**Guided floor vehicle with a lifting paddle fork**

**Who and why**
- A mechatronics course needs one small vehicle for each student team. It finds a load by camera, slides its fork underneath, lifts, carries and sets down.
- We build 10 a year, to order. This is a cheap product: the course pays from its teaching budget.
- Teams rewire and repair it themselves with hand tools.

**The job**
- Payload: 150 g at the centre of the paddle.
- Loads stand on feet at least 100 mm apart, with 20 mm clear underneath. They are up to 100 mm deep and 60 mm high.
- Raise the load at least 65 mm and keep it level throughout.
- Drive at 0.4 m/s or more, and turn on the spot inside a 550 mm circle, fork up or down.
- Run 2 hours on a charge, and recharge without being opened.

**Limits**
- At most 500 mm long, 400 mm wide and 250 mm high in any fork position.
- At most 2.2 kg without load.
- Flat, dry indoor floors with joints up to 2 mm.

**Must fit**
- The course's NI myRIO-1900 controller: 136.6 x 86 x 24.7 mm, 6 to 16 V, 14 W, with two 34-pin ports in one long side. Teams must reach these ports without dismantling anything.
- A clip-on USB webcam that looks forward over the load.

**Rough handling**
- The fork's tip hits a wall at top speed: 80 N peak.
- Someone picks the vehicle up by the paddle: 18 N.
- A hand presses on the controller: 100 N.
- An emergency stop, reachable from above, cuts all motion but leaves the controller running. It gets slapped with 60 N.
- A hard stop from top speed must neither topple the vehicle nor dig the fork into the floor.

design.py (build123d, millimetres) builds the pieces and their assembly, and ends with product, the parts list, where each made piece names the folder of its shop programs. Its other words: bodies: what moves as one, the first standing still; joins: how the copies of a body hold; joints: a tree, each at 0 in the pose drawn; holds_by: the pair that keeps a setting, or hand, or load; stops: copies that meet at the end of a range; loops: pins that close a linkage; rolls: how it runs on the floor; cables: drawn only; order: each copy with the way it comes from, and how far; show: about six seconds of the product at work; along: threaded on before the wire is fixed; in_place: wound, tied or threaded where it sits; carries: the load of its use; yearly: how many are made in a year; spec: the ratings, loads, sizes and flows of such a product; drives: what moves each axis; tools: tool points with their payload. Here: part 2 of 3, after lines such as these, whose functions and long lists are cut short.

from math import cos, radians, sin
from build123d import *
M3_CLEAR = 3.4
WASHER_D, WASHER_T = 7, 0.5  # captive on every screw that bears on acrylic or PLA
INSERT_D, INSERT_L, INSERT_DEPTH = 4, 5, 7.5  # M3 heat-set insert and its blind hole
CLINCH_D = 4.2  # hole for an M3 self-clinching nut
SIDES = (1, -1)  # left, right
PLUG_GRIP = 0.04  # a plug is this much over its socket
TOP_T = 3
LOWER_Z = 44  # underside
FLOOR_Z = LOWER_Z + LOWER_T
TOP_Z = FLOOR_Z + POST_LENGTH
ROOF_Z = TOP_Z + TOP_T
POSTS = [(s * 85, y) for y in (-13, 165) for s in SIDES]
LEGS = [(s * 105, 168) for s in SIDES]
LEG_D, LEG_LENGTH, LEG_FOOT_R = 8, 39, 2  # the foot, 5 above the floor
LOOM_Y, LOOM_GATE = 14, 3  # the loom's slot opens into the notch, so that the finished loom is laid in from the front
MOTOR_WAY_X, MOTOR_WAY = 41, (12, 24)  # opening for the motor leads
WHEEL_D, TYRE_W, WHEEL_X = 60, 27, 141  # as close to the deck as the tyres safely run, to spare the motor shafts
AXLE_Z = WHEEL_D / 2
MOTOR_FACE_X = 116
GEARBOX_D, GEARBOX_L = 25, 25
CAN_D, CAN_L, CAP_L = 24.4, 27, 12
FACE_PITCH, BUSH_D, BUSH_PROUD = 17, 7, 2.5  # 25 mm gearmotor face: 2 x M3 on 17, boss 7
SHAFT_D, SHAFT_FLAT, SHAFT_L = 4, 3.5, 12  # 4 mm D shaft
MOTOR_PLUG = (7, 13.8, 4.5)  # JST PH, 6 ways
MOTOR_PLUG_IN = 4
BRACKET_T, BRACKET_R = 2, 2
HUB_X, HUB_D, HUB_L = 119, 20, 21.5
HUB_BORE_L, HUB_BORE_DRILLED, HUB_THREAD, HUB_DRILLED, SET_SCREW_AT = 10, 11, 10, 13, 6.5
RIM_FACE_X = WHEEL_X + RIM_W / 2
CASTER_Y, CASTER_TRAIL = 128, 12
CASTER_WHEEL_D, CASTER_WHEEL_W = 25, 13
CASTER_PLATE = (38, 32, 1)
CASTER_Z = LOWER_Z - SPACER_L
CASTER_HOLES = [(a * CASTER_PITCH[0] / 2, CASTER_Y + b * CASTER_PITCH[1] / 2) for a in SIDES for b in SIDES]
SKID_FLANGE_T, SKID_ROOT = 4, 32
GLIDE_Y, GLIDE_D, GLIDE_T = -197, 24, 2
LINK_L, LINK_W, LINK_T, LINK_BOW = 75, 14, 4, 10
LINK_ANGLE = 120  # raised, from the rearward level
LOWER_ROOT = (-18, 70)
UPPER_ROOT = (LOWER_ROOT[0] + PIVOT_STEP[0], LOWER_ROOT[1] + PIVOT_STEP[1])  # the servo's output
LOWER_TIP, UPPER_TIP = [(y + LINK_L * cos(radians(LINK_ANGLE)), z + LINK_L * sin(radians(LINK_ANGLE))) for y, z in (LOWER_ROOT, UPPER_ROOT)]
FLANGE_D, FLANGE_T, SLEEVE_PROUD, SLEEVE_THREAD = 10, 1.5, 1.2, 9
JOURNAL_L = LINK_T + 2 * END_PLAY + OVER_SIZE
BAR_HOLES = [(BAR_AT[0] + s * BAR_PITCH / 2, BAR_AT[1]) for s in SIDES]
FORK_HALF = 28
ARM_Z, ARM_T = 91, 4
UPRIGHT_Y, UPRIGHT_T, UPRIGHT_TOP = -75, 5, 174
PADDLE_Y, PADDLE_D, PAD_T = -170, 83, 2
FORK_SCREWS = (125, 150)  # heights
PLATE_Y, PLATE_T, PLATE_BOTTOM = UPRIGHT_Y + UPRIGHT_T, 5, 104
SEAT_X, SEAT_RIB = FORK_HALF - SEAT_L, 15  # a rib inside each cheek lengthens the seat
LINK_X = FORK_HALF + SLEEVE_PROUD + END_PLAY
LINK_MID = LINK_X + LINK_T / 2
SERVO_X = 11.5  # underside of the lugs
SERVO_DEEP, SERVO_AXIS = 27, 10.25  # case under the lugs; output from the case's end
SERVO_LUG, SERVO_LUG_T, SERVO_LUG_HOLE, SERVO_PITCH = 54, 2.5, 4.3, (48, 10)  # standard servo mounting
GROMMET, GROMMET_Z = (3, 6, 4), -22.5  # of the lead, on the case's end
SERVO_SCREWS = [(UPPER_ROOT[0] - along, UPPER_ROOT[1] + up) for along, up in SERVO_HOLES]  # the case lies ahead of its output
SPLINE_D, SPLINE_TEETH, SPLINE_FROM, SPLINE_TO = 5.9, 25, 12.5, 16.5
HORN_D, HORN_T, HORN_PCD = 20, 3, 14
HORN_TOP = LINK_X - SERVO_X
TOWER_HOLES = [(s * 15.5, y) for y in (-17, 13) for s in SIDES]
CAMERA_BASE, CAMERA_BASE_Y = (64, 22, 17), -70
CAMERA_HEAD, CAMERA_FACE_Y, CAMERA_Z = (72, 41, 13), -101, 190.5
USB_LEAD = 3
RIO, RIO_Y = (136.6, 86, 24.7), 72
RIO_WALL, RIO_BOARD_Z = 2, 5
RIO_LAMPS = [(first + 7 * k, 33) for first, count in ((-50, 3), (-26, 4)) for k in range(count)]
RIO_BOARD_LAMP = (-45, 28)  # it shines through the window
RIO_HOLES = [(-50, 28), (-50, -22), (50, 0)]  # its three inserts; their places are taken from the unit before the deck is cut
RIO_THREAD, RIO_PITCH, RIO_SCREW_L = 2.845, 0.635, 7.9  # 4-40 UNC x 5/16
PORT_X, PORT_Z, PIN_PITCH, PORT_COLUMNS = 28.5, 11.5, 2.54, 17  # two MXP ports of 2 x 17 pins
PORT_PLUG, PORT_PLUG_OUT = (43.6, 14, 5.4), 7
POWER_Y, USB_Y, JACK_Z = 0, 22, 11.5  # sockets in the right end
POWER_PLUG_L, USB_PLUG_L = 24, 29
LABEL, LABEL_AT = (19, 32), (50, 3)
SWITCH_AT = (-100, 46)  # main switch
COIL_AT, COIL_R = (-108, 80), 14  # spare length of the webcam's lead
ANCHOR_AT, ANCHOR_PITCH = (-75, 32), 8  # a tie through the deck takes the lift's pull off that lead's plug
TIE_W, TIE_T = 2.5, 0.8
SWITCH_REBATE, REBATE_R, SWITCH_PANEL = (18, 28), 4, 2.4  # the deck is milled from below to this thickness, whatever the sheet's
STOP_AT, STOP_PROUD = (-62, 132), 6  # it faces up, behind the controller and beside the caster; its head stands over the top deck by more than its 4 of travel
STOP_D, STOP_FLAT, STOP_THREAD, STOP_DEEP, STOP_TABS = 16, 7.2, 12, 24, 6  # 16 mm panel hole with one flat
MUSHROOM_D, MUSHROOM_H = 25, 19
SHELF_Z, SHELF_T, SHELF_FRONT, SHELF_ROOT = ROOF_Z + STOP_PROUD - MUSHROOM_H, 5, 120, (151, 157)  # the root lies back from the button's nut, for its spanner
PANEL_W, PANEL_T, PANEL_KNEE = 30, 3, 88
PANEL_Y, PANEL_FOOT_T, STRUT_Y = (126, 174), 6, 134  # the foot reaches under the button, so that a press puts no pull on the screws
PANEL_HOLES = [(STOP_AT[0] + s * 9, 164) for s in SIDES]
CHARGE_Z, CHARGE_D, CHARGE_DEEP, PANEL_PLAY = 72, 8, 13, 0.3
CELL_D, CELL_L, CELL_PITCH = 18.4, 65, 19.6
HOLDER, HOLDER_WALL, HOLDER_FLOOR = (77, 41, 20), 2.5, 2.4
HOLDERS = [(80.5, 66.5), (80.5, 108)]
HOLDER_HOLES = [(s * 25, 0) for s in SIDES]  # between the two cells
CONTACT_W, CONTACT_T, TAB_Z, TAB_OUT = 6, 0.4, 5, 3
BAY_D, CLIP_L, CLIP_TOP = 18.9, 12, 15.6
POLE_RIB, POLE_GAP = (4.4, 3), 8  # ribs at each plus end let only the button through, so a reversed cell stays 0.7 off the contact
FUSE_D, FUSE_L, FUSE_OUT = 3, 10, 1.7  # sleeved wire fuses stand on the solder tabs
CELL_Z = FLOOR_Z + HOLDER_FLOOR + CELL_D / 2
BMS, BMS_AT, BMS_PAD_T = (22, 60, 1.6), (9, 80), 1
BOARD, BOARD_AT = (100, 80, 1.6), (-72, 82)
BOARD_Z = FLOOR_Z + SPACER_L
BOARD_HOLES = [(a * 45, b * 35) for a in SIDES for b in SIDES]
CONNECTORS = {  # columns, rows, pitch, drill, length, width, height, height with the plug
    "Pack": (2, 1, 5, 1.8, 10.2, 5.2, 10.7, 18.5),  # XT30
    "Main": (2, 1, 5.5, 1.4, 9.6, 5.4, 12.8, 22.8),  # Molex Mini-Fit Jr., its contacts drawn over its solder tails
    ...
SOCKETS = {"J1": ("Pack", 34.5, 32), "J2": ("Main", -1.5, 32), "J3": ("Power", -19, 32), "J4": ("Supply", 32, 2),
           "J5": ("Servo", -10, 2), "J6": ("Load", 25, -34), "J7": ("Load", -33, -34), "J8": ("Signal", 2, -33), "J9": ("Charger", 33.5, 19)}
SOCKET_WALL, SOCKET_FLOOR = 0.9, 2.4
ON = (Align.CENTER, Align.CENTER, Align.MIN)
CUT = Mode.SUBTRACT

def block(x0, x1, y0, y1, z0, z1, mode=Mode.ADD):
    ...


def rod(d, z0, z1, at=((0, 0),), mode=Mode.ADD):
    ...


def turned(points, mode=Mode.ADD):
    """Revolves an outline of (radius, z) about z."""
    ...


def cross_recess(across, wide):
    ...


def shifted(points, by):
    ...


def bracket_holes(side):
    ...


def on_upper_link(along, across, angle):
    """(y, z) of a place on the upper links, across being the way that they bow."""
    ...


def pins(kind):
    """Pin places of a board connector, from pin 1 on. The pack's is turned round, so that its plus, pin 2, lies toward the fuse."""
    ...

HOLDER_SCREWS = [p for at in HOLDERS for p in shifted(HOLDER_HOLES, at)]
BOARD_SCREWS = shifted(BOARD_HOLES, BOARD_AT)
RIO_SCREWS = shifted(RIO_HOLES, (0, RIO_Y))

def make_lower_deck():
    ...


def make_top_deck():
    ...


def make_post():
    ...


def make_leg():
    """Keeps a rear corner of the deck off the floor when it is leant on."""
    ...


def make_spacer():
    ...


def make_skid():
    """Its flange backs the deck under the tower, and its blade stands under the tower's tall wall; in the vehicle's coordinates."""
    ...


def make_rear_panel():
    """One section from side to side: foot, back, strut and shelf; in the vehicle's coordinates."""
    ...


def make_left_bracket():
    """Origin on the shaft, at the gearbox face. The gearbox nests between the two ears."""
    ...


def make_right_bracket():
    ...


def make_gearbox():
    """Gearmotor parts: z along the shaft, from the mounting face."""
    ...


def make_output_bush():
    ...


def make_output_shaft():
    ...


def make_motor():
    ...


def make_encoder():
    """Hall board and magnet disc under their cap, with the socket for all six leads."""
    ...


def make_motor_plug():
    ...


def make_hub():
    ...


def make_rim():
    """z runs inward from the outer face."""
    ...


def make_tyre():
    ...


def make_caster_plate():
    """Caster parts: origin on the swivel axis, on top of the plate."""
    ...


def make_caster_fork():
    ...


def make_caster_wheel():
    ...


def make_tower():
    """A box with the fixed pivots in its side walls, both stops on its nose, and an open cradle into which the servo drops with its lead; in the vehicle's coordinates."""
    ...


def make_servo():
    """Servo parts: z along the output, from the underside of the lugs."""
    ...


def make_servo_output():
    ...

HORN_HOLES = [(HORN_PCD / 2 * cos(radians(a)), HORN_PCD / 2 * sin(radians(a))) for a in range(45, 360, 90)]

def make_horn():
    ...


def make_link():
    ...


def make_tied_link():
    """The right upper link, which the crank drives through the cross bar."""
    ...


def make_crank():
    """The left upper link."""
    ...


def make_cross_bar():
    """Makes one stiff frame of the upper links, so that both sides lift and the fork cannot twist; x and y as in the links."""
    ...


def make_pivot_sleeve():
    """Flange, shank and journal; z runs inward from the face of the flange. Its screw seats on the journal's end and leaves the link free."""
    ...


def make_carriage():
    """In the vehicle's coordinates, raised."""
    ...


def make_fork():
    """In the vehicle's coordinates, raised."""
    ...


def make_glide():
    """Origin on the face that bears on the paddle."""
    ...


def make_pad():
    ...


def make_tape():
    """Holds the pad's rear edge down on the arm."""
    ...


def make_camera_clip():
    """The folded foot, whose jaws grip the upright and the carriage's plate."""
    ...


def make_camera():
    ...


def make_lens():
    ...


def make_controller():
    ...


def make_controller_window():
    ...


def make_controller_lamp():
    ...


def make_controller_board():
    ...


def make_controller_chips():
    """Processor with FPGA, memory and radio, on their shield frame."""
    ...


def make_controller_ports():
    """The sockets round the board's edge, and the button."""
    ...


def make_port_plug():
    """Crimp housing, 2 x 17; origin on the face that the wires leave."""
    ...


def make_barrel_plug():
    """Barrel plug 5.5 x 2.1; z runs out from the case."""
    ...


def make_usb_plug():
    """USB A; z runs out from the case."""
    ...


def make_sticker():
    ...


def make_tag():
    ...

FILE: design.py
def make_tie():
    """Round the turns of the coiled lead."""
    with BuildPart() as tie:
        with BuildSketch(Plane.XZ):
            SlotOverall(11 + 2 * TIE_T, 4.2 + 2 * TIE_T, rotation=90)
            SlotOverall(11, 4.2, rotation=90, mode=CUT)
        extrude(amount=TIE_W / 2, both=True)
    return tie.part


def make_anchor_tie():
    """Over the webcam's lead and round the web between two holes; origin on top of the deck."""
    half = (ANCHOR_PITCH - M3_CLEAR) / 2 + 0.6
    with BuildPart() as tie:
        with BuildSketch(Plane.XZ):
            with BuildSketch(mode=Mode.PRIVATE) as inside:
                Polygon((-half, -TOP_T), (half, -TOP_T), (half, 1), (1, USB_LEAD + 0.2), (-1, USB_LEAD + 0.2), (-half, 1), align=None)
            add(offset(inside.sketch, TIE_T, mode=Mode.PRIVATE))
            add(inside.sketch, mode=CUT)
        extrude(amount=TIE_W / 2, both=True)
        block(-2.2, 2.2, -2.2, 2.2, -TOP_T - 4, -TOP_T - TIE_T / 2)  # head
    return tie.part


def make_switch():
    with BuildPart() as switch:
        block(-9.5, 9.5, -6.35, 6.35, -11, 0)
        block(-10.5, 10.5, -7.5, 7.5, 0, 2)
        with BuildSketch(Plane.XZ):
            Polygon((-8.3, 2), (8.3, 2), (8.3, 5.1), (0, 3.3), (-8.3, 3.1), align=None)
        extrude(amount=5, both=True)
        for s in SIDES:
            block(s * 3.5 - 0.4, s * 3.5 + 0.4, -2.4, 2.4, -17.1, -11)
        with BuildSketch(Plane.XZ):
            Polygon((-9.5, -9), (9.5, -9), (10.4, -SWITCH_PANEL), (-10.4, -SWITCH_PANEL), align=None)  # stepped latches, drawn at the step that bears
        extrude(amount=2.5, both=True)
    return switch.part


def make_stop_switch():
    """Mushroom button; z runs out from the panel, and the flat lies toward y."""
    r, head = STOP_D / 2, MUSHROOM_D / 2
    with BuildPart() as button:
        turned([(0, -STOP_DEEP), (r - 1, -STOP_DEEP), (r - 1, -STOP_THREAD), (r, -STOP_THREAD), (r, 0), (10, 0), (10, 5), (7, 5), (7, 10), (head, 11), (head, MUSHROOM_H), (0, MUSHROOM_H)])
        fillet(button.edges().filter_by(GeomType.CIRCLE).sort_by(Axis.Z)[-1], 3)
        block(-r, r, STOP_FLAT, r, -STOP_THREAD, 0, CUT)
        for s in SIDES:
            block(s * 3.5 - 0.25, s * 3.5 + 0.25, -1.4, 1.4, -STOP_DEEP - STOP_TABS, -STOP_DEEP)
    return button.part


def make_charge_socket():
    """Barrel socket 5.5 x 2.1; z runs out from the panel."""
    with BuildPart() as jack:
        turned([(0, -CHARGE_DEEP), (3.25, -CHARGE_DEEP), (3.25, -8), (CHARGE_D / 2, -8), (CHARGE_D / 2, 0), (5, 0), (5, 2), (2.85, 2), (2.85, -7), (1, -7), (1, 1), (0, 1)])
    return jack.part


# ---------------------------------------------------------------- supply
def make_holder():
    (l, w, h), t = HOLDER, HOLDER_WALL
    with BuildPart() as holder:
        with BuildSketch():
            RectangleRounded(l, w, 1.5)
        extrude(amount=h)
        block(t - l / 2, l / 2 - t, -w / 2, w / 2, 10, h, CUT)
        block(-CLIP_L / 2, CLIP_L / 2, -w / 2, w / 2, 10, CLIP_TOP)  # clips that reach over the cells' middle
        for s in SIDES:
            with Locations((0, s * CELL_PITCH / 2, HOLDER_FLOOR + BAY_D / 2)):
                Cylinder(BAY_D / 2, l - 2 * t, rotation=(0, 90, 0), mode=CUT)
            with Locations((0, s * CELL_PITCH / 2, HOLDER_FLOOR)):
                Box(l - 2 * t, 9, h, align=ON, mode=CUT)
            with Locations((0, s * CELL_PITCH / 2, TAB_Z)):
                Box(l, CONTACT_W, CONTACT_T, align=ON, mode=CUT)
            with Locations((s * (t - l / 2 + POLE_RIB[0] / 2), s * CELL_PITCH / 2, 0)):
                with GridLocations(0, POLE_GAP + POLE_RIB[1], 1, 2):
                    Box(*POLE_RIB, h - 2, align=ON)
        rod(8, HOLDER_FLOOR, h, HOLDER_HOLES, CUT)
        with Locations(*[(x, y, HOLDER_FLOOR) for x, y in HOLDER_HOLES]):
            CounterSinkHole(M3_CLEAR / 2, 3.4, counter_sink_angle=90)
    return holder.part


def make_contact():
    """Leaf spring with its solder tab; origin at the foot of the holder's end wall, inside, x toward the cell."""
    nose = (HOLDER[0] - 2 * HOLDER_WALL - CELL_L) / 2 + 0.2
    back = [(-HOLDER_WALL - TAB_OUT, TAB_Z + CONTACT_T), (0.6, TAB_Z + CONTACT_T), (nose - CONTACT_T, 10.2), (nose - CONTACT_T, 13), (1.2, 17.4)]
    front = [(-HOLDER_WALL - TAB_OUT, TAB_Z), (0.85, TAB_Z), (nose, 10.1), (nose, 13.1), (1.55, 17.6)]
    with BuildPart() as contact:
        with BuildSketch(Plane.XZ):
            Polygon(*front, *reversed(back), align=None)
        extrude(amount=CONTACT_W / 2, both=True)
    return contact.part


def make_cell():
    r = CELL_D / 2
    with BuildPart() as cell:
        turned([(0, 0), (r - 0.4, 0), (r, 0.5), (r, 63.3), (r - 0.4, 63.8), (3.3, 63.8), (3.3, CELL_L), (0, CELL_L)])
    return cell.part


def make_wire_fuse():
    """In its shrink sleeve; origin on the solder tab."""
    with BuildPart() as fuse:
        turned([(0, 0), (1.2, 0), (0.8, 1), (FUSE_D / 2, 2), (FUSE_D / 2, FUSE_L - 1), (1, FUSE_L), (0, FUSE_L)])
    return fuse.part


def make_protection_board():
    with BuildPart() as board:
        Box(*BMS, align=ON)
        with Locations((-1, 0, BMS[2])):
            with GridLocations(0, 9, 1, 5):
                Box(6, 6.5, 2.2, align=ON)  # switching transistors
    return board.part


def make_foam_tape():
    with BuildPart() as tape:
        Box(BMS[0] - 2, BMS[1] - 4, BMS_PAD_T, align=ON)
    return tape.part


def make_thermistor():
    with BuildPart() as bead:
        Box(8, 1, 2.5, align=ON)
    return bead.part


def make_drive_board():
    with BuildPart() as board:
        with BuildSketch():
            RectangleRounded(*BOARD[:2], 3)
            with Locations(*BOARD_HOLES):
                Circle(1.6, mode=CUT)
            for kind, x, y in SOCKETS.values():
                with Locations(*shifted(pins(kind), (x, y))):
                    Circle(CONNECTORS[kind][3] / 2, mode=CUT)
        extrude(amount=BOARD[2])
    return board.part


def make_socket(kind):
    """Shrouded header with a key slot; origin on the board."""
    drill, l, w, h = CONNECTORS[kind][3:7]
    with BuildPart() as header:
        Box(l, w, h, align=ON)
        with Locations((0, 0, SOCKET_FLOOR)):
            Box(l - 2 * SOCKET_WALL, w - 2 * SOCKET_WALL, h, align=ON, mode=CUT)
        block(-1.2, 1.2, -w / 2, 0, SOCKET_FLOOR, h, CUT)
        rod(drill - 0.2, -3, h - 1, pins(kind))
    return header.part


def make_plug(kind):
    drill, l, w, h, mated = CONNECTORS[kind][3:]
    with BuildPart() as housing:
        with Locations((0, 0, SOCKET_FLOOR)):
            Box(l - 2 * SOCKET_WALL + PLUG_GRIP, w - 2 * SOCKET_WALL + PLUG_GRIP, mated - SOCKET_FLOOR, align=ON)
        block(-1, 1, -w / 2, 0, SOCKET_FLOOR, mated)  # key
        rod(drill - 0.2, SOCKET_FLOOR, h - 0.5, pins(kind), CUT)
    return housing.part


# ---------------------------------------------------------------- standard parts
def make_screw(length):
    """ISO 7045 M3."""
    with BuildPart() as screw:
        turned([(0, -length), (1.15, -length), (1.5, 0.36 - length), (1.5, 0), (2.8, 0), (2.8, 1.1), (2.4, 1.9), (1.6, 2.4), (0, 2.4)])
        with Locations((0, 0, 1)):
            cross_recess(3, 0.7)
    return screw.part


def make_washer_screw(length, d=3, point=(1.15, 0.36)):
    """Pan head on a captive washer, whose underside is the origin; point is the tip's radius and length."""
    tip, head = WASHER_T - length, [(2.8, 0), (2.8, 1.1), (2.4, 1.9), (1.6, 2.4), (0, 2.4)]
    with BuildPart() as screw:
        turned([(0, tip), (point[0], tip), (d / 2, tip + point[1]), (d / 2, 0), (WASHER_D / 2, 0), (WASHER_D / 2, WASHER_T), *shifted(head, (0, WASHER_T))])
        with Locations((0, 0, WASHER_T + 1)):
            cross_recess(3, 0.7)
    return screw.part


def hex_socket(across, depth):
    with BuildSketch() as section:
        RegularPolygon(across / 2, 6, major_radius=False)
    extrude(section.sketch, -depth, mode=CUT)


def make_countersunk_screw(d, length):
    """ISO 10642."""
    head = 1.12 * d
    with BuildPart() as screw:
        turned([(0, -length), (0.4 * d, -length), (d / 2, 0.1 * d - length), (d / 2, d / 2 - head), (head, 0), (0, 0)])
        hex_socket({3: 2, 4: 2.5}[d], 0.44 * d)
    return screw.part


def make_set_screw():
    with BuildPart() as screw:
        turned([(0, -8), (1.15, -8), (1.5, -7.64), (1.5, 0), (0, 0)])
        hex_socket(1.5, 2.3)
    return screw.part


def make_insert():
    with BuildPart() as insert:
        rod(INSERT_D, -INSERT_L, 0)
        rod(3, -INSERT_L, 0, mode=CUT)
    return insert.part


def make_clinch_nut():
    with BuildPart() as nut:
        turned([(1.5, -0.9), (CLINCH_D / 2, -0.9), (CLINCH_D / 2, 0), (3.15, 0), (3.15, 1.5), (1.5, 1.5)])
    return nut.part


def make_panel_nut(d, across, high):
    with BuildPart() as nut:
        with BuildSketch():
            RegularPolygon(across / 2, 6, major_radius=False)
        extrude(amount=high)
        turned([(d / 2, 0), (across / 2, 0), (0.6 * across, 0.25 * high), (0.6 * across, 0.75 * high), (across / 2, high), (d / 2, high)], Mode.INTERSECT)
    return nut.part


# ---------------------------------------------------------------- where things sit
UP, DOWN, LEFT, RIGHT, FRONT, REAR = (0, 0, 1), (0, 0, -1), (1, 0, 0), (-1, 0, 0), (0, -1, 0), (0, 1, 0)
HANDS = {"left": 1, "right": -1}


def seat(at, way):
    return Plane(at, z_dir=way).location


def level(points, z, way):
    return [seat((x, y, z), way) for x, y in points]


def across(points, x, side):
    """Seats at (y, z) on a wall at x, facing left (1) or right (-1)."""
    return [seat((x, y, z), (side, 0, 0)) for y, z in points]


def on_axle(side, x, inward=False):
    """z along the axle, y upward."""
    way = -side if inward else side
    return Plane((side * x, 0, AXLE_Z), x_dir=(0, way, 0), z_dir=(way, 0, 0)).location


def at_servo(angle=180):
    """Turned by angle from the rearward level."""
    return Plane((SERVO_X, *UPPER_ROOT), x_dir=REAR, z_dir=LEFT).location * Rot(0, 0, angle)


def at_link(side, root, bow):
    """bow: 1 to the front and down, -1 to the rear and up."""
    x = side * LINK_MID - bow * LINK_T / 2
    return Plane((x, *root), x_dir=(0, cos(radians(LINK_ANGLE)), sin(radians(LINK_ANGLE))), z_dir=(bow, 0, 0)).location


AT_RIO = Location((0, RIO_Y, ROOF_Z))
AT_SWITCH = Pos(*SWITCH_AT, ROOF_Z) * Rot(0, 0, 90)
AT_STOP = Plane((*STOP_AT, SHELF_Z), x_dir=FRONT, z_dir=UP).location
AT_CHARGE = Plane((STOP_AT[0], PANEL_Y[1], CHARGE_Z), x_dir=UP, z_dir=REAR).location
AT_CASTER = Location((0, CASTER_Y, CASTER_Z))
CASTER_AXLE = (0, CASTER_Y + CASTER_TRAIL, CASTER_WHEEL_D / 2)
CELL_ROWS = [(x, y + s * CELL_PITCH / 2) for x, y in HOLDERS for s in (-1, 1)]  # front to rear; plus ends lie left, right, left, right
PORT_FACE = RIO_Y - RIO[1] / 2 - PORT_PLUG_OUT
THERMISTOR_AT = (HOLDERS[1][0] - 13, HOLDERS[1][1], FLOOR_Z + 10)
TAPS, PACK_PLUS = [(0, 1), (1, -1), (2, 1)], (3, -1)  # row and side of the tabs that carry a fuse
PIVOT_END = FORK_HALF + SLEEVE_PROUD + JOURNAL_L
PIVOTS = {"left tips": (1, [LOWER_TIP, UPPER_TIP]), "right tips": (-1, [LOWER_TIP, UPPER_TIP]), "left root": (1, [LOWER_ROOT]), "right roots": (-1, [LOWER_ROOT, UPPER_ROOT])}
BAR_SCREWS = [on_upper_link(*hole, LINK_ANGLE) for hole in BAR_HOLES]

# There are no loose washers or lock nuts: every screw runs free into its thread. 0.2 N m clamps acrylic and PLA with 330 N; metal on metal takes 0.5.
SEATS = {  # piece: use: places, with z the way that it comes from
    "Spacer": {"caster": level(CASTER_HOLES, LOWER_Z, DOWN), "board": level(BOARD_SCREWS, FLOOR_Z, UP)},
    "Pivot sleeve": {use: across(points, side * SEAT_X, -side) for use, (side, points) in PIVOTS.items()},
    "Insert": {"tower": level(TOWER_HOLES, FLOOR_Z, DOWN), "panel": level(PANEL_HOLES, FLOOR_Z, DOWN), "fork": [seat((0, PLATE_Y, z), FRONT) for z in FORK_SCREWS],
               **{f"{hand} bar": across(BAR_SCREWS, side * LINK_X, side) for hand, side in HANDS.items()}},
    "Clinch nut": {hand: level(bracket_holes(side), LOWER_Z - BRACKET_T, DOWN) for hand, side in HANDS.items()},
    "Screw M3x6": {**{hand: across([(s * FACE_PITCH / 2, AXLE_Z) for s in SIDES], side * (MOTOR_FACE_X + BRACKET_T), side) for hand, side in HANDS.items()},
                   "horn": across([UPPER_ROOT], LINK_X, 1), "caster": level(CASTER_HOLES, CASTER_Z - CASTER_PLATE[2], DOWN), "board": level(BOARD_SCREWS, BOARD_Z + BOARD[2], UP)},
    "Screw M3x8": {"crank": [at_servo(LINK_ANGLE) * Pos(x, y, HORN_TOP + LINK_T) for x, y in HORN_HOLES], "post heads": level(POSTS, ROOF_Z, UP),
                   **{use: across(points, side * PIVOT_END, side) for use, (side, points) in PIVOTS.items()}},
    "Screw M3x10": {"caster": level(CASTER_HOLES, FLOOR_Z, UP), "board": level(BOARD_SCREWS, LOWER_Z, DOWN), "panel": level(PANEL_HOLES, LOWER_Z, DOWN),
                    "fork": [seat((0, UPRIGHT_Y, z), FRONT) for z in FORK_SCREWS], **{hand: level(bracket_holes(side), FLOOR_Z, UP) for hand, side in HANDS.items()},
                    **{f"{hand} bar": across(BAR_SCREWS, side * (LINK_X + LINK_T), side) for hand, side in HANDS.items()}},
    "Screw M3x14": {"post feet": level(POSTS, LOWER_Z, DOWN), "legs": level(LEGS, FLOOR_Z, UP), "tower": level(TOWER_HOLES, LOWER_Z - SKID_FLANGE_T, DOWN)},
    "Controller screw": {"controller": level(RIO_SCREWS, TOP_Z, DOWN)},
    "Servo screw": {"lugs": across(SERVO_SCREWS, SERVO_X + SERVO_LUG_T, 1)},
    "Holder screw": {"holders": level(HOLDER_SCREWS, FLOOR_Z + HOLDER_FLOOR - 0.04, UP)},
    "Wheel screw": {hand: [on_axle(side, RIM_FACE_X)] for hand, side in HANDS.items()},
    "Set screw": {hand: [seat((side * (HUB_X + SET_SCREW_AT), 0, AXLE_Z + SHAFT_D / 2 - SHAFT_FLAT - 8), DOWN)] for hand, side in HANDS.items()},
}


def on_tab(row, side, out, up=0):
    """A place on a cell contact's solder tab, out from the holder."""
    x, y = CELL_ROWS[row]
    return (x + side * (HOLDER[0] / 2 + out), y, FLOOR_Z + TAB_Z + CONTACT_T + up)


def seated(piece, shape):
    return [place * shape for places in SEATS[piece].values() for place in places]


def placed(places, shape):
    return [place * shape for place in places]


def on_board(kind):
    return [Pos(BOARD_AT[0] + x, BOARD_AT[1] + y, BOARD_Z + BOARD[2]) for k, x, y in SOCKETS.values() if k == kind]


if __name__ == "__main__":
    motors = [on_axle(s, MOTOR_FACE_X) for s in SIDES]
    inner_wall = HOLDER[0] / 2 - HOLDER_WALL
    assembly = Compound(children=[
        Location((0, 0, LOWER_Z)) * make_lower_deck(),  # Lower deck-1
        Location((0, 0, TOP_Z)) * make_top_deck(),  # Top deck-1
        *placed([Pos(x, y, FLOOR_Z) for x, y in POSTS], make_post()),  # Post
        *placed([Pos(x, y, LOWER_Z - LEG_LENGTH) for x, y in LEGS], make_leg()),  # Leg
        *seated("Spacer", make_spacer()),  # Spacer
        Location() * make_skid(),  # Skid-1
        Location((MOTOR_FACE_X, 0, AXLE_Z)) * make_left_bracket(),  # Left bracket-1
        Location((-MOTOR_FACE_X, 0, AXLE_Z)) * make_right_bracket(),  # Right bracket-1
        *placed(motors, make_gearbox()),  # Gearbox
        *placed(motors, make_output_bush()),  # Output bush
        *placed(motors, make_output_shaft()),  # Output shaft
        *placed(motors, make_motor()),  # Motor
        *placed(motors, make_encoder()),  # Encoder
        *placed(motors, make_motor_plug()),  # Motor plug
        *placed([on_axle(s, HUB_X) for s in SIDES], make_hub()),  # Hub
        *placed([on_axle(s, RIM_FACE_X, inward=True) for s in SIDES], make_rim()),  # Rim
        *placed([on_axle(s, WHEEL_X) for s in SIDES], make_tyre()),  # Tyre
        AT_CASTER * make_caster_plate(),  # Caster plate-1
        AT_CASTER * make_caster_fork(),  # Caster fork-1
        seat(CASTER_AXLE, LEFT) * make_caster_wheel(),  # Caster wheel-1
        Location() * make_tower(),  # Tower-1
        at_servo() * make_servo(),  # Servo-1
        at_servo(LINK_ANGLE) * make_servo_output(),  # Servo output-1
        at_servo(LINK_ANGLE) * make_horn(),  # Horn-1
        at_link(1, UPPER_ROOT, -1) * make_crank(),  # Crank-1
        at_link(-1, UPPER_ROOT, -1) * make_tied_link(),  # Tied link-1
        at_link(0, UPPER_ROOT, -1) * Pos(0, 0, LINK_T / 2) * make_cross_bar(),  # Cross bar-1
        *placed([at_link(s, LOWER_ROOT, 1) for s in SIDES], make_link()),  # Link
        *seated("Pivot sleeve", make_pivot_sleeve()),  # Pivot sleeve
        Location() * make_carriage(),  # Carriage-1
        Location() * make_fork(),  # Fork-1
        Location((0, GLIDE_Y, ARM_Z)) * make_glide(),  # Glide-1
        Location((0, PADDLE_Y, ARM_Z + ARM_T)) * make_pad(),  # Pad-1
        Location((0, 0, ARM_Z + ARM_T)) * make_tape(),  # Tape-1
        Location() * make_camera_clip(),  # Camera clip-1
        Location() * make_camera(),  # Camera-1
        seat((0, CAMERA_FACE_Y + 4, CAMERA_Z), FRONT) * make_lens(),  # Lens-1
        AT_RIO * make_controller(),  # Controller-1
        AT_RIO * make_controller_window(),  # Controller window-1
        AT_RIO * make_controller_board(),  # Controller board-1
        AT_RIO * make_controller_chips(),  # Controller chips-1
        AT_RIO * make_controller_ports(),  # Controller ports-1
        *placed([AT_RIO * Pos(x, y, RIO[2] - 4) for x, y in RIO_LAMPS] + [AT_RIO * Pos(*RIO_BOARD_LAMP, RIO_BOARD_Z + 1.6)], make_controller_lamp()),  # Controller lamp
        *placed([Pos(s * PORT_X, PORT_FACE, ROOF_Z + PORT_Z) for s in SIDES], make_port_plug()),  # Port plug
        seat((-RIO[0] / 2, RIO_Y + POWER_Y, ROOF_Z + JACK_Z), RIGHT) * make_barrel_plug(),  # Barrel plug-1
        Plane((-RIO[0] / 2, RIO_Y + USB_Y, ROOF_Z + JACK_Z), x_dir=REAR, z_dir=RIGHT).location * make_usb_plug(),  # USB plug-1
        AT_RIO * Pos(*LABEL_AT, RIO[2]) * make_sticker(),  # Sticker-1
        Location((0, 0, ROOF_Z)) * make_tag(),  # Tag-1
        Location((COIL_AT[0], COIL_AT[1] - COIL_R, ROOF_Z + 6.6), (0, 0, 90)) * make_tie(),  # Green tie-1
        Location((COIL_AT[0] + COIL_R, COIL_AT[1], ROOF_Z + 6.6)) * make_tie(),  # Blue tie-1
        Location((*ANCHOR_AT, ROOF_Z)) * make_anchor_tie(),  # Anchor tie-1
        AT_SWITCH * make_switch(),  # Main switch-1
        Location() * make_rear_panel(),  # Rear panel-1
        AT_STOP * make_stop_switch(),  # Stop switch-1
        AT_STOP * seat((0, 0, -SHELF_T), DOWN) * make_panel_nut(STOP_D, 19, 3),  # Stop nut-1
        AT_CHARGE * make_charge_socket(),  # Charge socket-1
        AT_CHARGE * seat((0, 0, -PANEL_T), DOWN) * make_panel_nut(CHARGE_D, 13, 4),  # Socket nut-1
        *placed([Pos(x, y, FLOOR_Z) for x, y in HOLDERS], make_holder()),  # Cell holder
        *placed([Pos(x + s * inner_wall, y, FLOOR_Z) * Rot(0, 0, 90 + 90 * s) for x, y in CELL_ROWS for s in SIDES], make_contact()),  # Cell contact
        *placed([seat((x - (-1) ** k * CELL_L / 2, y, CELL_Z), ((-1) ** k, 0, 0)) for k, (x, y) in enumerate(CELL_ROWS)], make_cell()),  # Cell
        *placed([Pos(on_tab(*tap, FUSE_OUT)) for tap in TAPS], make_wire_fuse()),  # Tap fuse
        Location(on_tab(*PACK_PLUS, FUSE_OUT)) * make_wire_fuse(),  # Pack fuse-1
        Location((*BMS_AT, FLOOR_Z)) * make_foam_tape(),  # Foam tape-1
        Location((*BMS_AT, FLOOR_Z + BMS_PAD_T)) * make_protection_board(),  # Protection board-1
        Location(THERMISTOR_AT) * make_thermistor(),  # Thermistor-1
        Location((*BOARD_AT, BOARD_Z)) * make_drive_board(),  # Drive board-1
        *placed(on_board("Pack"), make_socket("Pack")),  # Pack socket
        *placed(on_board("Main"), make_socket("Main")),  # Main socket
        *placed(on_board("Power"), make_socket("Power")),  # Power socket
        *placed(on_board("Charger"), make_socket("Charger")),  # Charger socket
        *placed(on_board("Supply"), make_socket("Supply")),  # Supply socket
        *placed(on_board("Load"), make_socket("Load")),  # Load socket
        *placed(on_board("Servo"), make_socket("Servo")),  # Servo socket
        *placed(on_board("Signal"), make_socket("Signal")),  # Signal socket
        *placed(on_board("Pack"), make_plug("Pack")),  # Pack plug
        *placed(on_board("Main"), make_plug("Main")),  # Main plug
        *placed(on_board("Power"), make_plug("Power")),  # Power plug
        *placed(on_board("Charger"), make_plug("Charger")),  # Charger plug
        *placed(on_board("Supply"), make_plug("Supply")),  # Supply plug
        *placed(on_board("Load"), make_plug("Load")),  # Load plug
        *placed(on_board("Servo"), make_plug("Servo")),  # Servo plug
        *placed(on_board("Signal"), make_plug("Signal")),  # Signal plug
        *seated("Screw M3x6", make_screw(6)),  # Screw M3x6
        *seated("Screw M3x8", make_washer_screw(8)),  # Screw M3x8
        *seated("Screw M3x10", make_washer_screw(10)),  # Screw M3x10
        *seated("Screw M3x14", make_washer_screw(14)),  # Screw M3x14
        *seated("Controller screw", make_washer_screw(RIO_SCREW_L, RIO_THREAD)),  # Controller screw
        *seated("Servo screw", make_washer_screw(9.5, 2.9, (0.3, 2.3))),  # Servo screw
        *seated("Holder screw", make_countersunk_screw(3, 8)),  # Holder screw
        *seated("Wheel screw", make_countersunk_screw(4, 16)),  # Wheel screw
        *seated("Set screw", make_set_screw()),  # Set screw
        *seated("Insert", make_insert()),  # Insert
        *seated("Clinch nut", make_clinch_nut()),  # Clinch nut
    ])


# ---------------------------------------------------------------- wiring
def heading(before, here, after):
    return [round(v, 3) for v in ((Vector(here) - Vector(before)).normalized() + (Vector(after) - Vector(here)).normalized()).normalized()]


def lead(d, colour, start, way, *points, end, bodies=()):
    """A wire that leaves start along way and meets its last point along end; bodies carry its last points."""
    path = [start, *points]
    ways = [list(way), *[heading(*path[k:k + 3]) for k in range(len(path) - 2)], list(end)]
    carriers = ["frame"] * (len(path) - len(bodies)) + list(bodies)
    return {"d": d, "finish": f"{WIRE[colour]} plastic", "through": [[b, [round(v, 2) for v in p], w] for b, p, w in zip(carriers, path, ways)]}


def port(side, pin):
    """Where the wire of an MXP pin leaves its housing. Seen from the front with the key on top, pin 1 is top right (+x) and pin 33 top left."""
    return (side * PORT_X + (PORT_COLUMNS // 2 - (pin - 1) // 2) * PIN_PITCH, PORT_FACE, ROOF_Z + PORT_Z + PIN_PITCH * (pin % 2 - 0.5))

def terminal(ref, pin):
    """Where a wire leaves a plug on the drive board."""
    kind, x, y = SOCKETS[ref]
    px, py = pins(kind)[pin - 1]
    return (BOARD_AT[0] + x + px, BOARD_AT[1] + y + py, BOARD_Z + BOARD[2] + CONNECTORS[kind][7])


def to_board(d, colour, start, way, *points, ref, pin):
    return lead(d, colour, start, way, *points, terminal(ref, pin), end=DOWN)


def to_motor(colour, start, way, *points, side, pin):
    """Down through the lower deck and into the motor's plug. The two motors are alike, with the key on top, so pin 1 lies to the front on the left and to the rear on the right."""
    y, x = side * (2 * pin - 7), MOTOR_FACE_X - GEARBOX_L - CAN_L - CAP_L + MOTOR_PLUG_IN - MOTOR_PLUG[0]
    return lead(JUMPER, colour, start, way, *points, (side * (MOTOR_WAY_X - 1), 1.3 * y, FLOOR_Z + 3), (side * (MOTOR_WAY_X - 1), 1.2 * y, AXLE_Z + 9), (side * x, y, AXLE_Z), end=(side, 0, 0))


def tab(row, side):
    """End of a cell contact's solder tab."""
    return on_tab(row, side, TAB_OUT, -CONTACT_T / 2)


def fuse(row, side):
    """Free end of the fuse on that tab."""
    return on_tab(row, side, FUSE_OUT, FUSE_L)


def series_link(row, side):
    """A half loop from one cell's tab to the next one's."""
    (x, y0, z), (_, y1, _) = tab(row, side), tab(row + 1, side)
    r = (y1 - y0) / 2
    loop = [(x + side * r * sin(radians(a)), y0 + r - r * cos(radians(a)), z) for a in range(45, 181, 45)]
    return lead(POWER_WIRE, "black", (x, y0, z), (side, 0, 0), *loop, end=(-side, 0, 0))


def pad(x, y):
    """A solder pad of the protection board."""
    return (BMS_AT[0] + x, BMS_AT[1] + y, FLOOR_Z + BMS_PAD_T + BMS[2])


def terminal_of(place, x, deep):
    """A tab at the back of a switch or socket."""
    return tuple((place * Pos(x, 0, -deep)).position)


def into_slot(start, x, loop=None):
    """From a port down through the loom's slot at x; loop is the (x, y) to which its spare length arches first."""
    x0, _, z0 = start
    arch = [((x0 + loop[0]) / 2, loop[1] + 12, z0 + 8), (*loop, z0 + 3), ((x + 2 * loop[0]) / 3, loop[1] + 7, ROOF_Z + 7)] if loop else []
    return [*arch, (x, LOOM_Y - bool(loop), ROOF_Z + 2), (x, LOOM_Y + 0.5, TOP_Z - 4)]


def signal(colour, side, mxp_pin, pin, x, loop=None):
    """A jumper from the controller to the signal plug."""
    start, (x2, y2, z2) = port(side, mxp_pin), terminal("J8", pin)
    return to_board(JUMPER, colour, start, FRONT, *into_slot(start, x, loop), (x - 3, 28, 124 + pin % 4), ((x + 2 * x2) / 3, y2 - 10, z2 + 26 + pin), ref="J8", pin=pin)


JUMPER, POWER_WIRE, THIN = 1.3, 2, 0.9  # 24, 18 and 30 AWG
WIRE = {"red": "#c42a24", "black": "#141414", "white": "#e6e6ea", "blue": "#1f2f8f", "green": "#1f7a52", "grey": "#a8a8ac",
        "yellow": "#e6cf5a", "orange": "#e07a35", "violet": "#7a4aa8", "brown": "#6b4030"}
ONTO_PAD = (-0.75, 0, -0.65)
COIL = [(COIL_AT[0] - COIL_R * sin(radians(a)), COIL_AT[1] + COIL_R * cos(radians(a)), ROOF_Z + JACK_Z - a / 110) for a in range(0, 901, 30)]

# Rails
#   pack     4 cells in series, 14.8 V (12 to 16.8), 2.6 Ah, 1 A running and 5 A peak: cells, 7 A fuse at the plus tab, protection board, J1, 5 A fuse, main switch (J2)
#            18 AWG, soldered and sleeved at the tabs; each cell tap has a 0.5 A fuse at its tab; a diode behind the 5 A fuse blows it on a reversed supply
#   charge   16.8 V 1 A charger: rear socket, J9, 5 A fuse, protection board, which balances; the cells stay in, and the main switch may be off
#   +12 V    LM2596 from the pack, 1.2 A: J4, two-core lead, barrel plug, controller
#   drives   pack through the stop button (J3), 3.9 A peak: both bridges and the servo's converter; the controller stays on
#   +6 V     LM2596 from the drives rail, 2.5 A peak: J5, servo
#   +5 V     from the controller's pin 1, 10 mA for each encoder (its inputs take 5 V); 0.25 A from its USB port for the webcam
# Loads and sensors
#   left motor   DRV8871 U4, J6, 1.3 A at stall, duty held to 12 V mean; inputs from port B pins 29 and 31
#   right motor  DRV8871 U3, J7, likewise; inputs from port A pins 29 and 31; 4k7 holds all inputs low against the ports' 40k pull-ups
#   encoders     pins 2 to 5 of the motor's plug (supply, A, B, ground) to pins 1, 18, 22 and 8 of port B (left) and port A (right)
#   servo        pulse from port B pin 27 through J8 and J5; no brakes or fans
#   its current  20 milliohm shunt in its return, INA199A1 (U5, gain 50) and a 0.1 s filter: 1 V per A at port B pin 5, whose 50 mV of error are 0.05 A
#   rail sensing dividers on the board, through J8 to the analogue inputs; cell taps and thermistor go to the protection board
# Plugs, each named on the board
#   J1 pack XT30, J2 main switch Mini-Fit Jr., J3 stop button VH, J9 charging socket Micro-Fit, J4 controller PH, J6 and J7 motors XH 2-way, J5 servo XH 3-way
# Limits that the controller keeps
#   wheel speeds are ramped at 1.2 m/s2 at most, under half of what lifts the caster with the load on; it drives only with the fork at either end of its lift
#   the servo's current is zeroed before the first pulse; the rated lift reads 0.6 V and a stall 2.5 V, and the pulses stop after half a second over 1.2 V
cables = [
    # cells to the protection board
    lead(POWER_WIRE, "black", tab(0, -1), RIGHT, (27, 55.5, 56), pad(8, -26), end=ONTO_PAD),
    lead(POWER_WIRE, "red", fuse(*PACK_PLUS), UP, (33, 115, 72), (25, 111, 65), pad(8, 27), end=ONTO_PAD),
    series_link(0, 1), series_link(1, -1), series_link(2, 1),
    lead(THIN, "yellow", fuse(*TAPS[0]), UP, (121.5, 50, 68), (116, 43, 60), (80, 42, 57), (42, 44, 61), (27, 58, 63), pad(8, -14), end=ONTO_PAD),
    lead(THIN, "blue", fuse(*TAPS[1]), UP, (34, 76, 69), (26, 77, 61), pad(8, -2), end=ONTO_PAD),
    # this tap rises between the two holders, clear of the cells' ways out
    lead(JUMPER, "black", fuse(*TAPS[2]), UP, (120, 92, 72), (113, 87.2, 82), (101, 88, 98), (84, 94, 105), (64, 87, 104), (40, 86, 88), pad(8, 18), end=ONTO_PAD),
    *[lead(THIN, "black", (THERMISTOR_AT[0] + dx, THERMISTOR_AT[1], THERMISTOR_AT[2] + 2.5), UP, (64 + dx, 108, 72 + dx), (42, 105, 74 + dx), pad(8, 12 + dx), end=ONTO_PAD) for dx in (-1, 1)],
    # pack, switches and charging socket to the drive board
    to_board(POWER_WIRE, "red", pad(-8, 21), UP, (-7, 103, 84), (-27, 110, 101), ref="J1", pin=2),
    to_board(POWER_WIRE, "black", pad(-8, 27), UP, (-5, 109, 78), (-22, 114, 93), ref="J1", pin=1),
    to_board(POWER_WIRE, "red", terminal_of(AT_SWITCH, -3.5, 17.1), DOWN, (-110, 38, 108), (-114, 52, 94), (-98, 80, 98), (-76, 103, 103), ref="J2", pin=2),
    to_board(POWER_WIRE, "black", terminal_of(AT_SWITCH, 3.5, 17.1), DOWN, (-99, 61, 108), (-93, 86, 105), (-81, 105, 100), ref="J2", pin=1),
    to_board(POWER_WIRE, "red", terminal_of(AT_STOP, 3.5, STOP_DEEP + STOP_TABS), DOWN, (-65, 126.5, 93), (-75, 122, 90), (-85, 116.5, 87), ref="J3", pin=2),
    to_board(POWER_WIRE, "red", terminal_of(AT_STOP, -3.5, STOP_DEEP + STOP_TABS), DOWN, (-65.5, 134, 93), (-78, 128, 90), (-89.5, 118, 87), ref="J3", pin=1),
    *[to_board(1.6, colour, terminal_of(AT_CHARGE, 1.5 * s, CHARGE_DEEP), FRONT, (-54, 150, 73 + 1.5 * s), (-40 - 1.5 * s, 143, 84 + s), (-34 - 1.5 * s, 124, 106 + s), (-37.5 - 1.5 * s, 105, 102), ref="J9", pin=pin)
      for pin, colour, s in ((1, "red", 1), (2, "black", -1))],
    # controller supply, two cores, and the webcam's lead with its spare length coiled
    *[to_board(1.4, "black", (-RIO[0] / 2 - POWER_PLUG_L, RIO_Y + POWER_Y, ROOF_Z + JACK_Z + k), RIGHT, (-108, 62, 161 + k), (-115, 31, 165 + k), (-108, 1, 165 + k), (-96, -22 - k / 2, 158 + k), (-88, -35 - k, 138),
               (-82, -30 - k / 2, 112 - k), (-66, 0, 106 - k), (-48, 62, 102 - k), ref="J4", pin=pin) for pin, k in ((1, 0.8), (2, -0.8))],
    lead(USB_LEAD, "black", (-RIO[0] / 2 - USB_PLUG_L, RIO_Y + USB_Y, ROOF_Z + JACK_Z), RIGHT, *COIL, (-95, 67.5, 147), (-84, 64, 146.5), (-77, 55, 146),
         *[(ANCHOR_AT[0], ANCHOR_AT[1] + dy, ROOF_Z + USB_LEAD / 2 + lift) for dy, lift in ((12, 0.2), (0, 0.1), (-12, 0.6))], (-64, 1, 148), (-44, -8, 151), (-30, 5, 170), (-17, 23, 197),
         (-7, -10, 222), (-3, -50, 211), (0, CAMERA_BASE_Y + 3, UPRIGHT_TOP + CAMERA_BASE[2]), end=(0, -0.4, -0.9), bodies=["fork"] * 3),
    # servo
    *[to_board(JUMPER, colour, (SERVO_X + GROMMET_Z, UPPER_ROOT[0] + SERVO_AXIS + GROMMET[0], UPPER_ROOT[1] + 1.4 * k), REAR, (-18, 36, 92 + 1.4 * k), (-40, 60, 89 + 1.4 * k), (-70, 80, 89 + 1.4 * k),
               ref="J5", pin=2 - k) for k, colour in ((1, "red"), (0, "brown"), (-1, "orange"))],
    # motors
    *[to_motor(colour, terminal("J6", k + 1), UP, (-36, 42 - 2 * k, 84), (-4, 31 - 2 * k, 78), (30, 27 - 2 * k, 72), (41, 13 - 14 * k, 64), side=1, pin=6 - 5 * k) for k, colour in enumerate(("red", "black"))],
    *[to_motor(colour, terminal("J7", k + 1), UP, (-96, 36 + 2 * k, 84), (-54, 14 * k - 2, 70), side=-1, pin=6 - 5 * k) for k, colour in enumerate(("red", "black"))],
    # left encoder: its long jumpers hang in loops before the deck
    to_motor("white", port(1, 1), FRONT, (58, 3, 160), (74, -15, 156), (92, -34, 149), (99, -42, 122), (96, -52, 91), (78, -64, 62), (55, -70, 54), (44, -66, 70), (50, -56, 102), (48, -30, 108), (44, -8, 84), side=1, pin=2),
    to_motor("blue", port(1, 8), FRONT, (52, 4, 157), (72, -13, 153), (90, -34, 147), (96, -44, 116), (88, -58, 77), (72, -68, 38), (56, -68, 46), (53, -63, 88), (50, -42, 105), (46, -12, 92), side=1, pin=5),
    to_motor("green", port(1, 22), FRONT, (38, 8, 151), (76, 6, 150), (98, 9, 150), (119, 6, 150), (131, 2, 138), (122, -14, 108), (112, -38, 74), (95, -54, 46), (68, -52, 46), (49, -40, 57), (44, -18, 70), (42, 0, 66), side=1, pin=4),
    to_motor("grey", port(1, 18), FRONT, (34, 2, 163), (46, -14, 160), (58, -31, 147), (68, -34, 130), (76, -32, 112), (80, -36, 96), (72, -48, 76), (60, -50, 66), (52, -28, 76), (44, -2, 76), side=1, pin=3),
    # right encoder
    *[to_motor(colour, port(-1, mxp_pin), FRONT, *into_slot(port(-1, mxp_pin), x, (x + 2, -8)), (x - 10, 22 + k, 126), (-41, 27 - 2 * pin, 108), (-42, 10 - 2 * pin, 74), side=-1, pin=pin)
      for k, (colour, mxp_pin, pin, x) in enumerate((("white", 1, 2, -5), ("violet", 8, 5, -13), ("yellow", 22, 4, -24), ("orange", 18, 3, -20)))],
    # servo pulse and its ground
    *[to_board(JUMPER, colour, port(1, mxp_pin), FRONT, (30 - k, 9, 165 - k), (46 - k, -4, 166 - k), (52 - k, -20, 159), (54 - k, -34, 143), (47 - k, -36, 114), (48 - k, -29, 84), (58, -18, 68 + k), (70 - k, 2, 67 + k),
               (62, 26 - k, 74), (20, 37 - k, 88), (-60, 44, 101 + k), ref="J8", pin=pin) for colour, mxp_pin, pin, k in (("yellow", 27, 6, 0), ("orange", 24, 5, 1.6))],
    # bridge inputs, rail and current sensing, and grounds
    signal("white", -1, 31, 1, -36, (-66, -2)), signal("red", -1, 29, 2, -33, (-58, -13)), signal("black", -1, 28, 3, -30, (-50, -10)), signal("red", -1, 3, 4, -8),
    signal("brown", -1, 6, 7, -11), signal("orange", -1, 5, 8, -16, (-28, -4)), signal("blue", -1, 12, 9, -22), signal("red", -1, 7, 10, -27, (-44, -3)),
    signal("brown", 1, 6, 11, 33), signal("violet", 1, 3, 12, 36), signal("black", 1, 12, 13, 27), signal("white", 1, 5, 14, 30),
    signal("green", 1, 29, 15, 14), signal("blue", 1, 31, 16, 7, (4, -5)),
]


# ---------------------------------------------------------------- product
def copies(piece, count, first=1):
    return [f"{piece}-{k}" for k in range(first, first + count)]


def named(piece, *uses):
    every = [use for use, places in SEATS[piece].items() for _ in places]
    return [f"{piece}-{k}" for k, use in enumerate(every, 1) if use in uses]


def put(names, way, travel=30):
    return {"put": [names] if isinstance(names, str) else names, "from": list(way), "travel": travel}


def fit(use, *pieces):
    """Steps for the small parts of one fastening, in the order given."""
    return [put(named(piece, use), [round(v) for v in Plane(SEATS[piece][use][0]).z_dir], 40 if "crew" in piece else 6) for piece in pieces]


def sleeves(use, travel):
    """Each is lowered between the walls and drawn into its seat by a screw from outside."""
    inward = -PIVOTS[use][0] * travel
    return [{"put": [name], "path": [[inward, 0, 0], [0, 0, 60]]} for name in named("Pivot sleeve", use)]


def tapped(d, pitch, start, end):
    return {"male": False, "d": d, "pitch": pitch, "from": list(start), "to": list(end)}


def male(d, pitch, length):
    return {"male": True, "d": d, "pitch": pitch, "from": [0, 0, 0], "to": [0, 0, -length]}


def made(folder, material, finish, **more):
    return {"folder": folder, "material": material, "finish": finish, **more}


def bought(name, material, finish, grams, **more):
    return {"bought": name, "material": material, "finish": finish, "grams": grams, **more}


def washer_screw(size, d, pitch, length):
    return bought(f"pan head screw {size} with captive washer", "steel", "zinc steel", round(0.45 + 0.045 * length, 1), threads=[male(d, pitch, length - WASHER_T)])


def drive_steps(hand, k):
    out, inward = (HANDS[hand], 0, 0), (-HANDS[hand], 0, 0)
    return [{"group": f"{hand} drive", "steps": [
                {"put": [f"{hand.title()} bracket-1"]}, *fit(hand, "Clinch nut"), put([f"{part}-{k}" for part in ("Gearbox", "Output bush", "Output shaft", "Motor", "Encoder")], inward, 40),
                *fit(hand, "Screw M3x6"), put(f"Hub-{k}", out), *fit(hand, "Set screw")]},
            put(f"@{hand} drive", DOWN, 40), *fit(hand, "Screw M3x10"),
            {"group": f"{hand} wheel", "steps": [{"put": [f"Rim-{k}"]}, put(f"Tyre-{k}", out)]}]


GEARMOTOR = "25 mm DC gear motor 12 V, 47:1, 170 rpm, 0.6 N m and 1.3 A at stall, with two-channel Hall encoder"
SERVO = "standard metal-gear servo 6 V, 1.27 N m and 2.5 A at stall, ball-bearing output"
CASTER = "25 mm swivel castor with ball race"
WEBCAM = "USB webcam 5 V 0.25 A with clip and friction hinge"
CONTROLLER = "NI myRIO-1900 controller 6-16 V 14 W"
CELL_HOLDER = "twin 18650 holder with leaf contacts and polarity ribs, for button-top cells"
STOP_BUTTON = "16 mm mushroom stop switch with 25 mm head, latching at 15 N and 4 mm, twist to release, normally closed, 24 V DC 5 A"
RED, GREY, BLACK, YELLOW = "#c8281e plastic", "#3a3a3c plastic", "#18181a plastic", "#e8c020 plastic"
BOARD_PLUGS = [(f"{kind} socket-{k}", f"{kind} plug-{k}") for kind in CONNECTORS for k in range(1, len(on_board(kind)) + 1)]
FORK_FASTENERS = [name for piece in ("Pivot sleeve", "Insert", "Screw M3x8", "Screw M3x10") for name in named(piece, "left tips", "right tips", "fork")]
CRANK_FASTENERS = [name for piece in ("Insert", "Screw M3x6", "Screw M3x8", "Screw M3x10") for name in named(piece, "horn", "crank", "left bar", "right bar")]
LOWER_LINKS = {f"{hand} lower link": side for hand, side in HANDS.items()}
HOSTS = {"Tower-1": ("tower", "left root", "right roots"), "Carriage-1": ("fork", "left tips", "right tips"), "Cross bar-1": ("left bar", "right bar"), "Rear panel-1": ("panel",),
         "Left bracket-1": ("left",), "Right bracket-1": ("right",)}  # of the sleeves, inserts and clinch nuts
FUSED_TABS = {name: f"Cell contact-{2 * row + 1 + SIDES.index(side)}" for name, (row, side) in zip([*copies("Tap fuse", 3), "Pack fuse-1"], [*TAPS, PACK_PLUS])}
PAD_MIDDLE = [0, PADDLE_Y, ARM_Z + ARM_T + PAD_T]

product = {
    "name": "Guided vehicle with paddle fork",
    "yearly": 10,  # one for each team of a course
    "pieces": {
        "Lower deck": made("lower_deck", "acrylic", "clear"),
        "Top deck": made("top_deck", "acrylic", "clear"),
        "Post": made("post", "aluminium 6061-T6", "aluminium"),
        "Leg": made("leg", "aluminium 6061-T6", "aluminium"),
        "Spacer": made("spacer", "brass C360", "brass"),
        "Skid": made("skid", "PETG", GREY),
        "Rear panel": made("rear_panel", "PLA", RED),
        "Left bracket": made("left_bracket", "aluminium 5052-H32", "aluminium"),
        "Right bracket": made("right_bracket", "aluminium 5052-H32", "aluminium"),
        "Hub": made("hub", "aluminium 6061-T6", "#2a9fd8 anodised aluminium"),
        "Rim": made("rim", "PETG", GREY),
        "Tower": made("tower", "PLA", RED),
        "Crank": made("crank", "acrylic", "clear"),
        "Link": made("link", "acrylic", "clear"),
        "Tied link": made("tied_link", "acrylic", "clear"),
        "Cross bar": made("cross_bar", "PLA", RED),
        "Pivot sleeve": made("pivot_sleeve", "brass C360", "brass"),
        "Carriage": made("carriage", "PLA", RED),
        "Fork": made("fork", "PLA", RED),
        "Glide": made("glide", "acetal (POM)", "white plastic"),
        "Pad": made("pad", "foam", "#d9739b plastic"),
        "Drive board": made("drive_board", "FR4", "#b01e1e plastic"),
        "Gearbox": bought(GEARMOTOR, "zinc", "#c9a23a paint", 40, threads=[tapped(3, 0.5, (s * FACE_PITCH / 2, 0, 0), (s * FACE_PITCH / 2, 0, -5.5)) for s in SIDES]),
        "Output bush": bought(GEARMOTOR, "sintered bronze", "bronze", 1.4),
        "Output shaft": bought(GEARMOTOR, "steel", "steel", 2),
        "Motor": bought(GEARMOTOR, "steel", "steel", 50),
        "Encoder": bought(GEARMOTOR, "ABS", BLACK, 7),
        "Motor plug": bought("JST PH 6-way plug 2 A", "PA6", "white plastic", 0.5),
        "Tyre": bought("model tyre 60 x 27 for a 46 rim", "rubber", "#26272c rubber", 24),
        "Caster plate": bought(CASTER, "steel", "zinc steel", 15),
        "Caster fork": bought(CASTER, "steel", "zinc steel", 13),
        "Caster wheel": bought(CASTER, "PA6", "white plastic", 6),
        "Servo": bought(SERVO, "PA6", BLACK, 53),
        "Servo output": bought(SERVO, "brass", "brass", 1.9, threads=[tapped(3, 0.5, (0, 0, SPLINE_TO), (0, 0, SPLINE_TO - 6))]),
        "Horn": bought("25T aluminium disc horn", "aluminium", "aluminium", 2.5, threads=[tapped(3, 0.5, (x, y, HORN_TOP), (x, y, HORN_TOP - HORN_T)) for x, y in HORN_HOLES]),
        "Tape": bought("blue adhesive tape", "PVC", "#1560cf plastic", 0.3),
        "Camera clip": bought(WEBCAM, "ABS", BLACK, 40),
        "Camera": bought(WEBCAM, "ABS", "#202022 plastic", 32),
        "Lens": bought(WEBCAM, "glass", "#4a4a52 plastic", 1),
        "Controller": bought(CONTROLLER, "ABS", "#454b54 plastic", 88, threads=[tapped(RIO_THREAD, RIO_PITCH, (x, y, 0), (x, y, RIO_BOARD_Z)) for x, y in RIO_HOLES]),
        "Controller window": bought(CONTROLLER, "PC", "clear", 6),
        "Controller board": bought(CONTROLLER, "FR4", "#23305e plastic", 52),
        "Controller chips": bought(CONTROLLER, "steel", "steel", 10),
        "Controller ports": bought(CONTROLLER, "PBT-GF30", BLACK, 36),
        "Controller lamp": bought(CONTROLLER, "PC", "#9db8ff plastic", 0.1),
        "Port plug": bought("keyed crimp housing 2 x 17, 2.54 pitch", "PA6", BLACK, 4),
        "Barrel plug": bought("barrel plug 5.5 x 2.1, 3 A", "PVC", BLACK, 4),
        "USB plug": bought("USB A plug of the webcam's lead", "PVC", BLACK, 6),
        "Sticker": bought("blank adhesive label", "PET", "#e8e4ee plastic", 0.1),
        "Tag": bought("yellow adhesive tape", "PVC", "#e9eb9c plastic", 0.1),
        "Green tie": bought("cable tie", "PA6", "#2f6b55 plastic", 0.12),
        "Blue tie": bought("cable tie", "PA6", "#5aa6d6 plastic", 0.12),
        "Anchor tie": bought("cable tie", "PA6", BLACK, 0.15),
        "Main switch": {"bought": "SWITCH rocker", "finish": "#4f9fd0 plastic"},
        "Stop switch": bought(STOP_BUTTON, "PA6", RED, 16, threads=[male(STOP_D, 1, STOP_THREAD)]),
        "Stop nut": bought("panel nut M16 x 1, 19 across flats", "brass", "nickel", 2.5, threads=[tapped(STOP_D, 1, (0, 0, 0), (0, 0, 3))]),
        "Charge socket": {"bought": "JACK 5.5x2.1"},
        "Socket nut": {"bought": "ISO4035 M8x1"},
        "Cell holder": bought(CELL_HOLDER, "ABS", BLACK, 13),
        "Cell contact": bought(CELL_HOLDER, "spring steel", "nickel", 0.4, flexible=True),
        "Cell": bought("CELL 18650", "steel", "#86c466 plastic", 45),
        "Tap fuse": bought("axial wire fuse 0.5 A 125 V in shrink sleeve", "copper", BLACK, 0.3),
        "Pack fuse": bought("axial wire fuse 7 A 125 V in shrink sleeve", "copper", BLACK, 0.3),
        "Foam tape": bought("double-sided foam tape", "foam", "white plastic", 0.3),
        "Protection board": bought("4S lithium-ion protection board 14.8 V 10 A, self-resetting, with balancing", "FR4", "#1d5c33 plastic", 7),
        "Thermistor": bought("10k NTC thermistor, film type", "PET", BLACK, 0.1),
        "Pack socket": bought("XT30 2-way board header 15 A", "PA6", YELLOW, 1),
        "Main socket": bought("Molex Mini-Fit Jr. 2-way header 9 A", "PA6", "white plastic", 1),
        "Power socket": bought("JST VH 2-way header 10 A", "PA6", "white plastic", 1),
        "Charger socket": bought("Molex Micro-Fit 3.0 2-way header 5 A", "PA6", BLACK, 0.6),
        "Supply socket": bought("JST PH 2-way header 2 A", "PA6", "white plastic", 0.15),
        "Load socket": bought("JST XH 2-way header 3 A", "PA6", "white plastic", 0.3),
        "Servo socket": bought("JST XH 3-way header 3 A", "PA6", "white plastic", 0.4),
        "Signal socket": bought("box header 2 x 8", "PBT-GF30", BLACK, 2),
        "Pack plug": bought("XT30 2-way plug 15 A", "PA6", YELLOW, 1),
        "Main plug": bought("Molex Mini-Fit Jr. 2-way plug 9 A", "PA6", "white plastic", 1),
        "Power plug": bought("JST VH 2-way plug 10 A", "PA6", "white plastic", 1),
        "Charger plug": bought("Molex Micro-Fit 3.0 2-way plug 5 A", "PA6", BLACK, 0.5),
        "Supply plug": bought("JST PH 2-way plug 2 A", "PA6", "white plastic", 0.1),
        "Load plug": bought("JST XH 2-way plug 3 A", "PA6", "white plastic", 0.3),
        "Servo plug": bought("JST XH 3-way plug 3 A", "PA6", "white plastic", 0.4),
        "Signal plug": bought("keyed crimp housing 2 x 8, 2.54 pitch", "PA6", BLACK, 2),
        "Screw M3x6": {"bought": "ISO7045 M3x6"},
        **{f"Screw M3x{length}": washer_screw(f"M3 x {length}", 3, 0.5, length) for length in (8, 10, 14)},
        "Controller screw": washer_screw("4-40 UNC x 5/16", RIO_THREAD, RIO_PITCH, RIO_SCREW_L),
        "Servo screw": washer_screw("ST2.9 x 9.5, self-tapping,", 2.9, -1.1, 9.5),
        "Holder screw": {"bought": "ISO10642 M3x8", "material": "PA6", "finish": "white plastic"},  # nylon, as the heads lie 2 from the cells
        "Wheel screw": {"bought": "ISO10642 M4x16"},
        "Set screw": {"bought": "ISO4026 M3x8"},
        "Insert": {"bought": "INSERT M3x5"},
        "Clinch nut": {"bought": "CLINCH M3"},
    },
    "bodies": {
        "frame": ["Lower deck-1"],
        **{f"{hand} wheel": [f"{part}-{k}" for part in ("Output shaft", "Hub", "Set screw", "Rim", "Tyre", "Wheel screw")] for k, hand in enumerate(HANDS, 1)},
        "caster fork": ["Caster fork-1"],
        "caster wheel": ["Caster wheel-1"],
        "crank": ["Servo output-1", "Horn-1", "Crank-1", "Cross bar-1", "Tied link-1", *CRANK_FASTENERS],
        **{link: [f"Link-{k}"] for k, link in enumerate(LOWER_LINKS, 1)},
        "fork": ["Carriage-1", "Fork-1", "Glide-1", "Pad-1", "Tape-1", "Camera clip-1", *FORK_FASTENERS],
        "camera": ["Camera-1", "Lens-1"],
    },
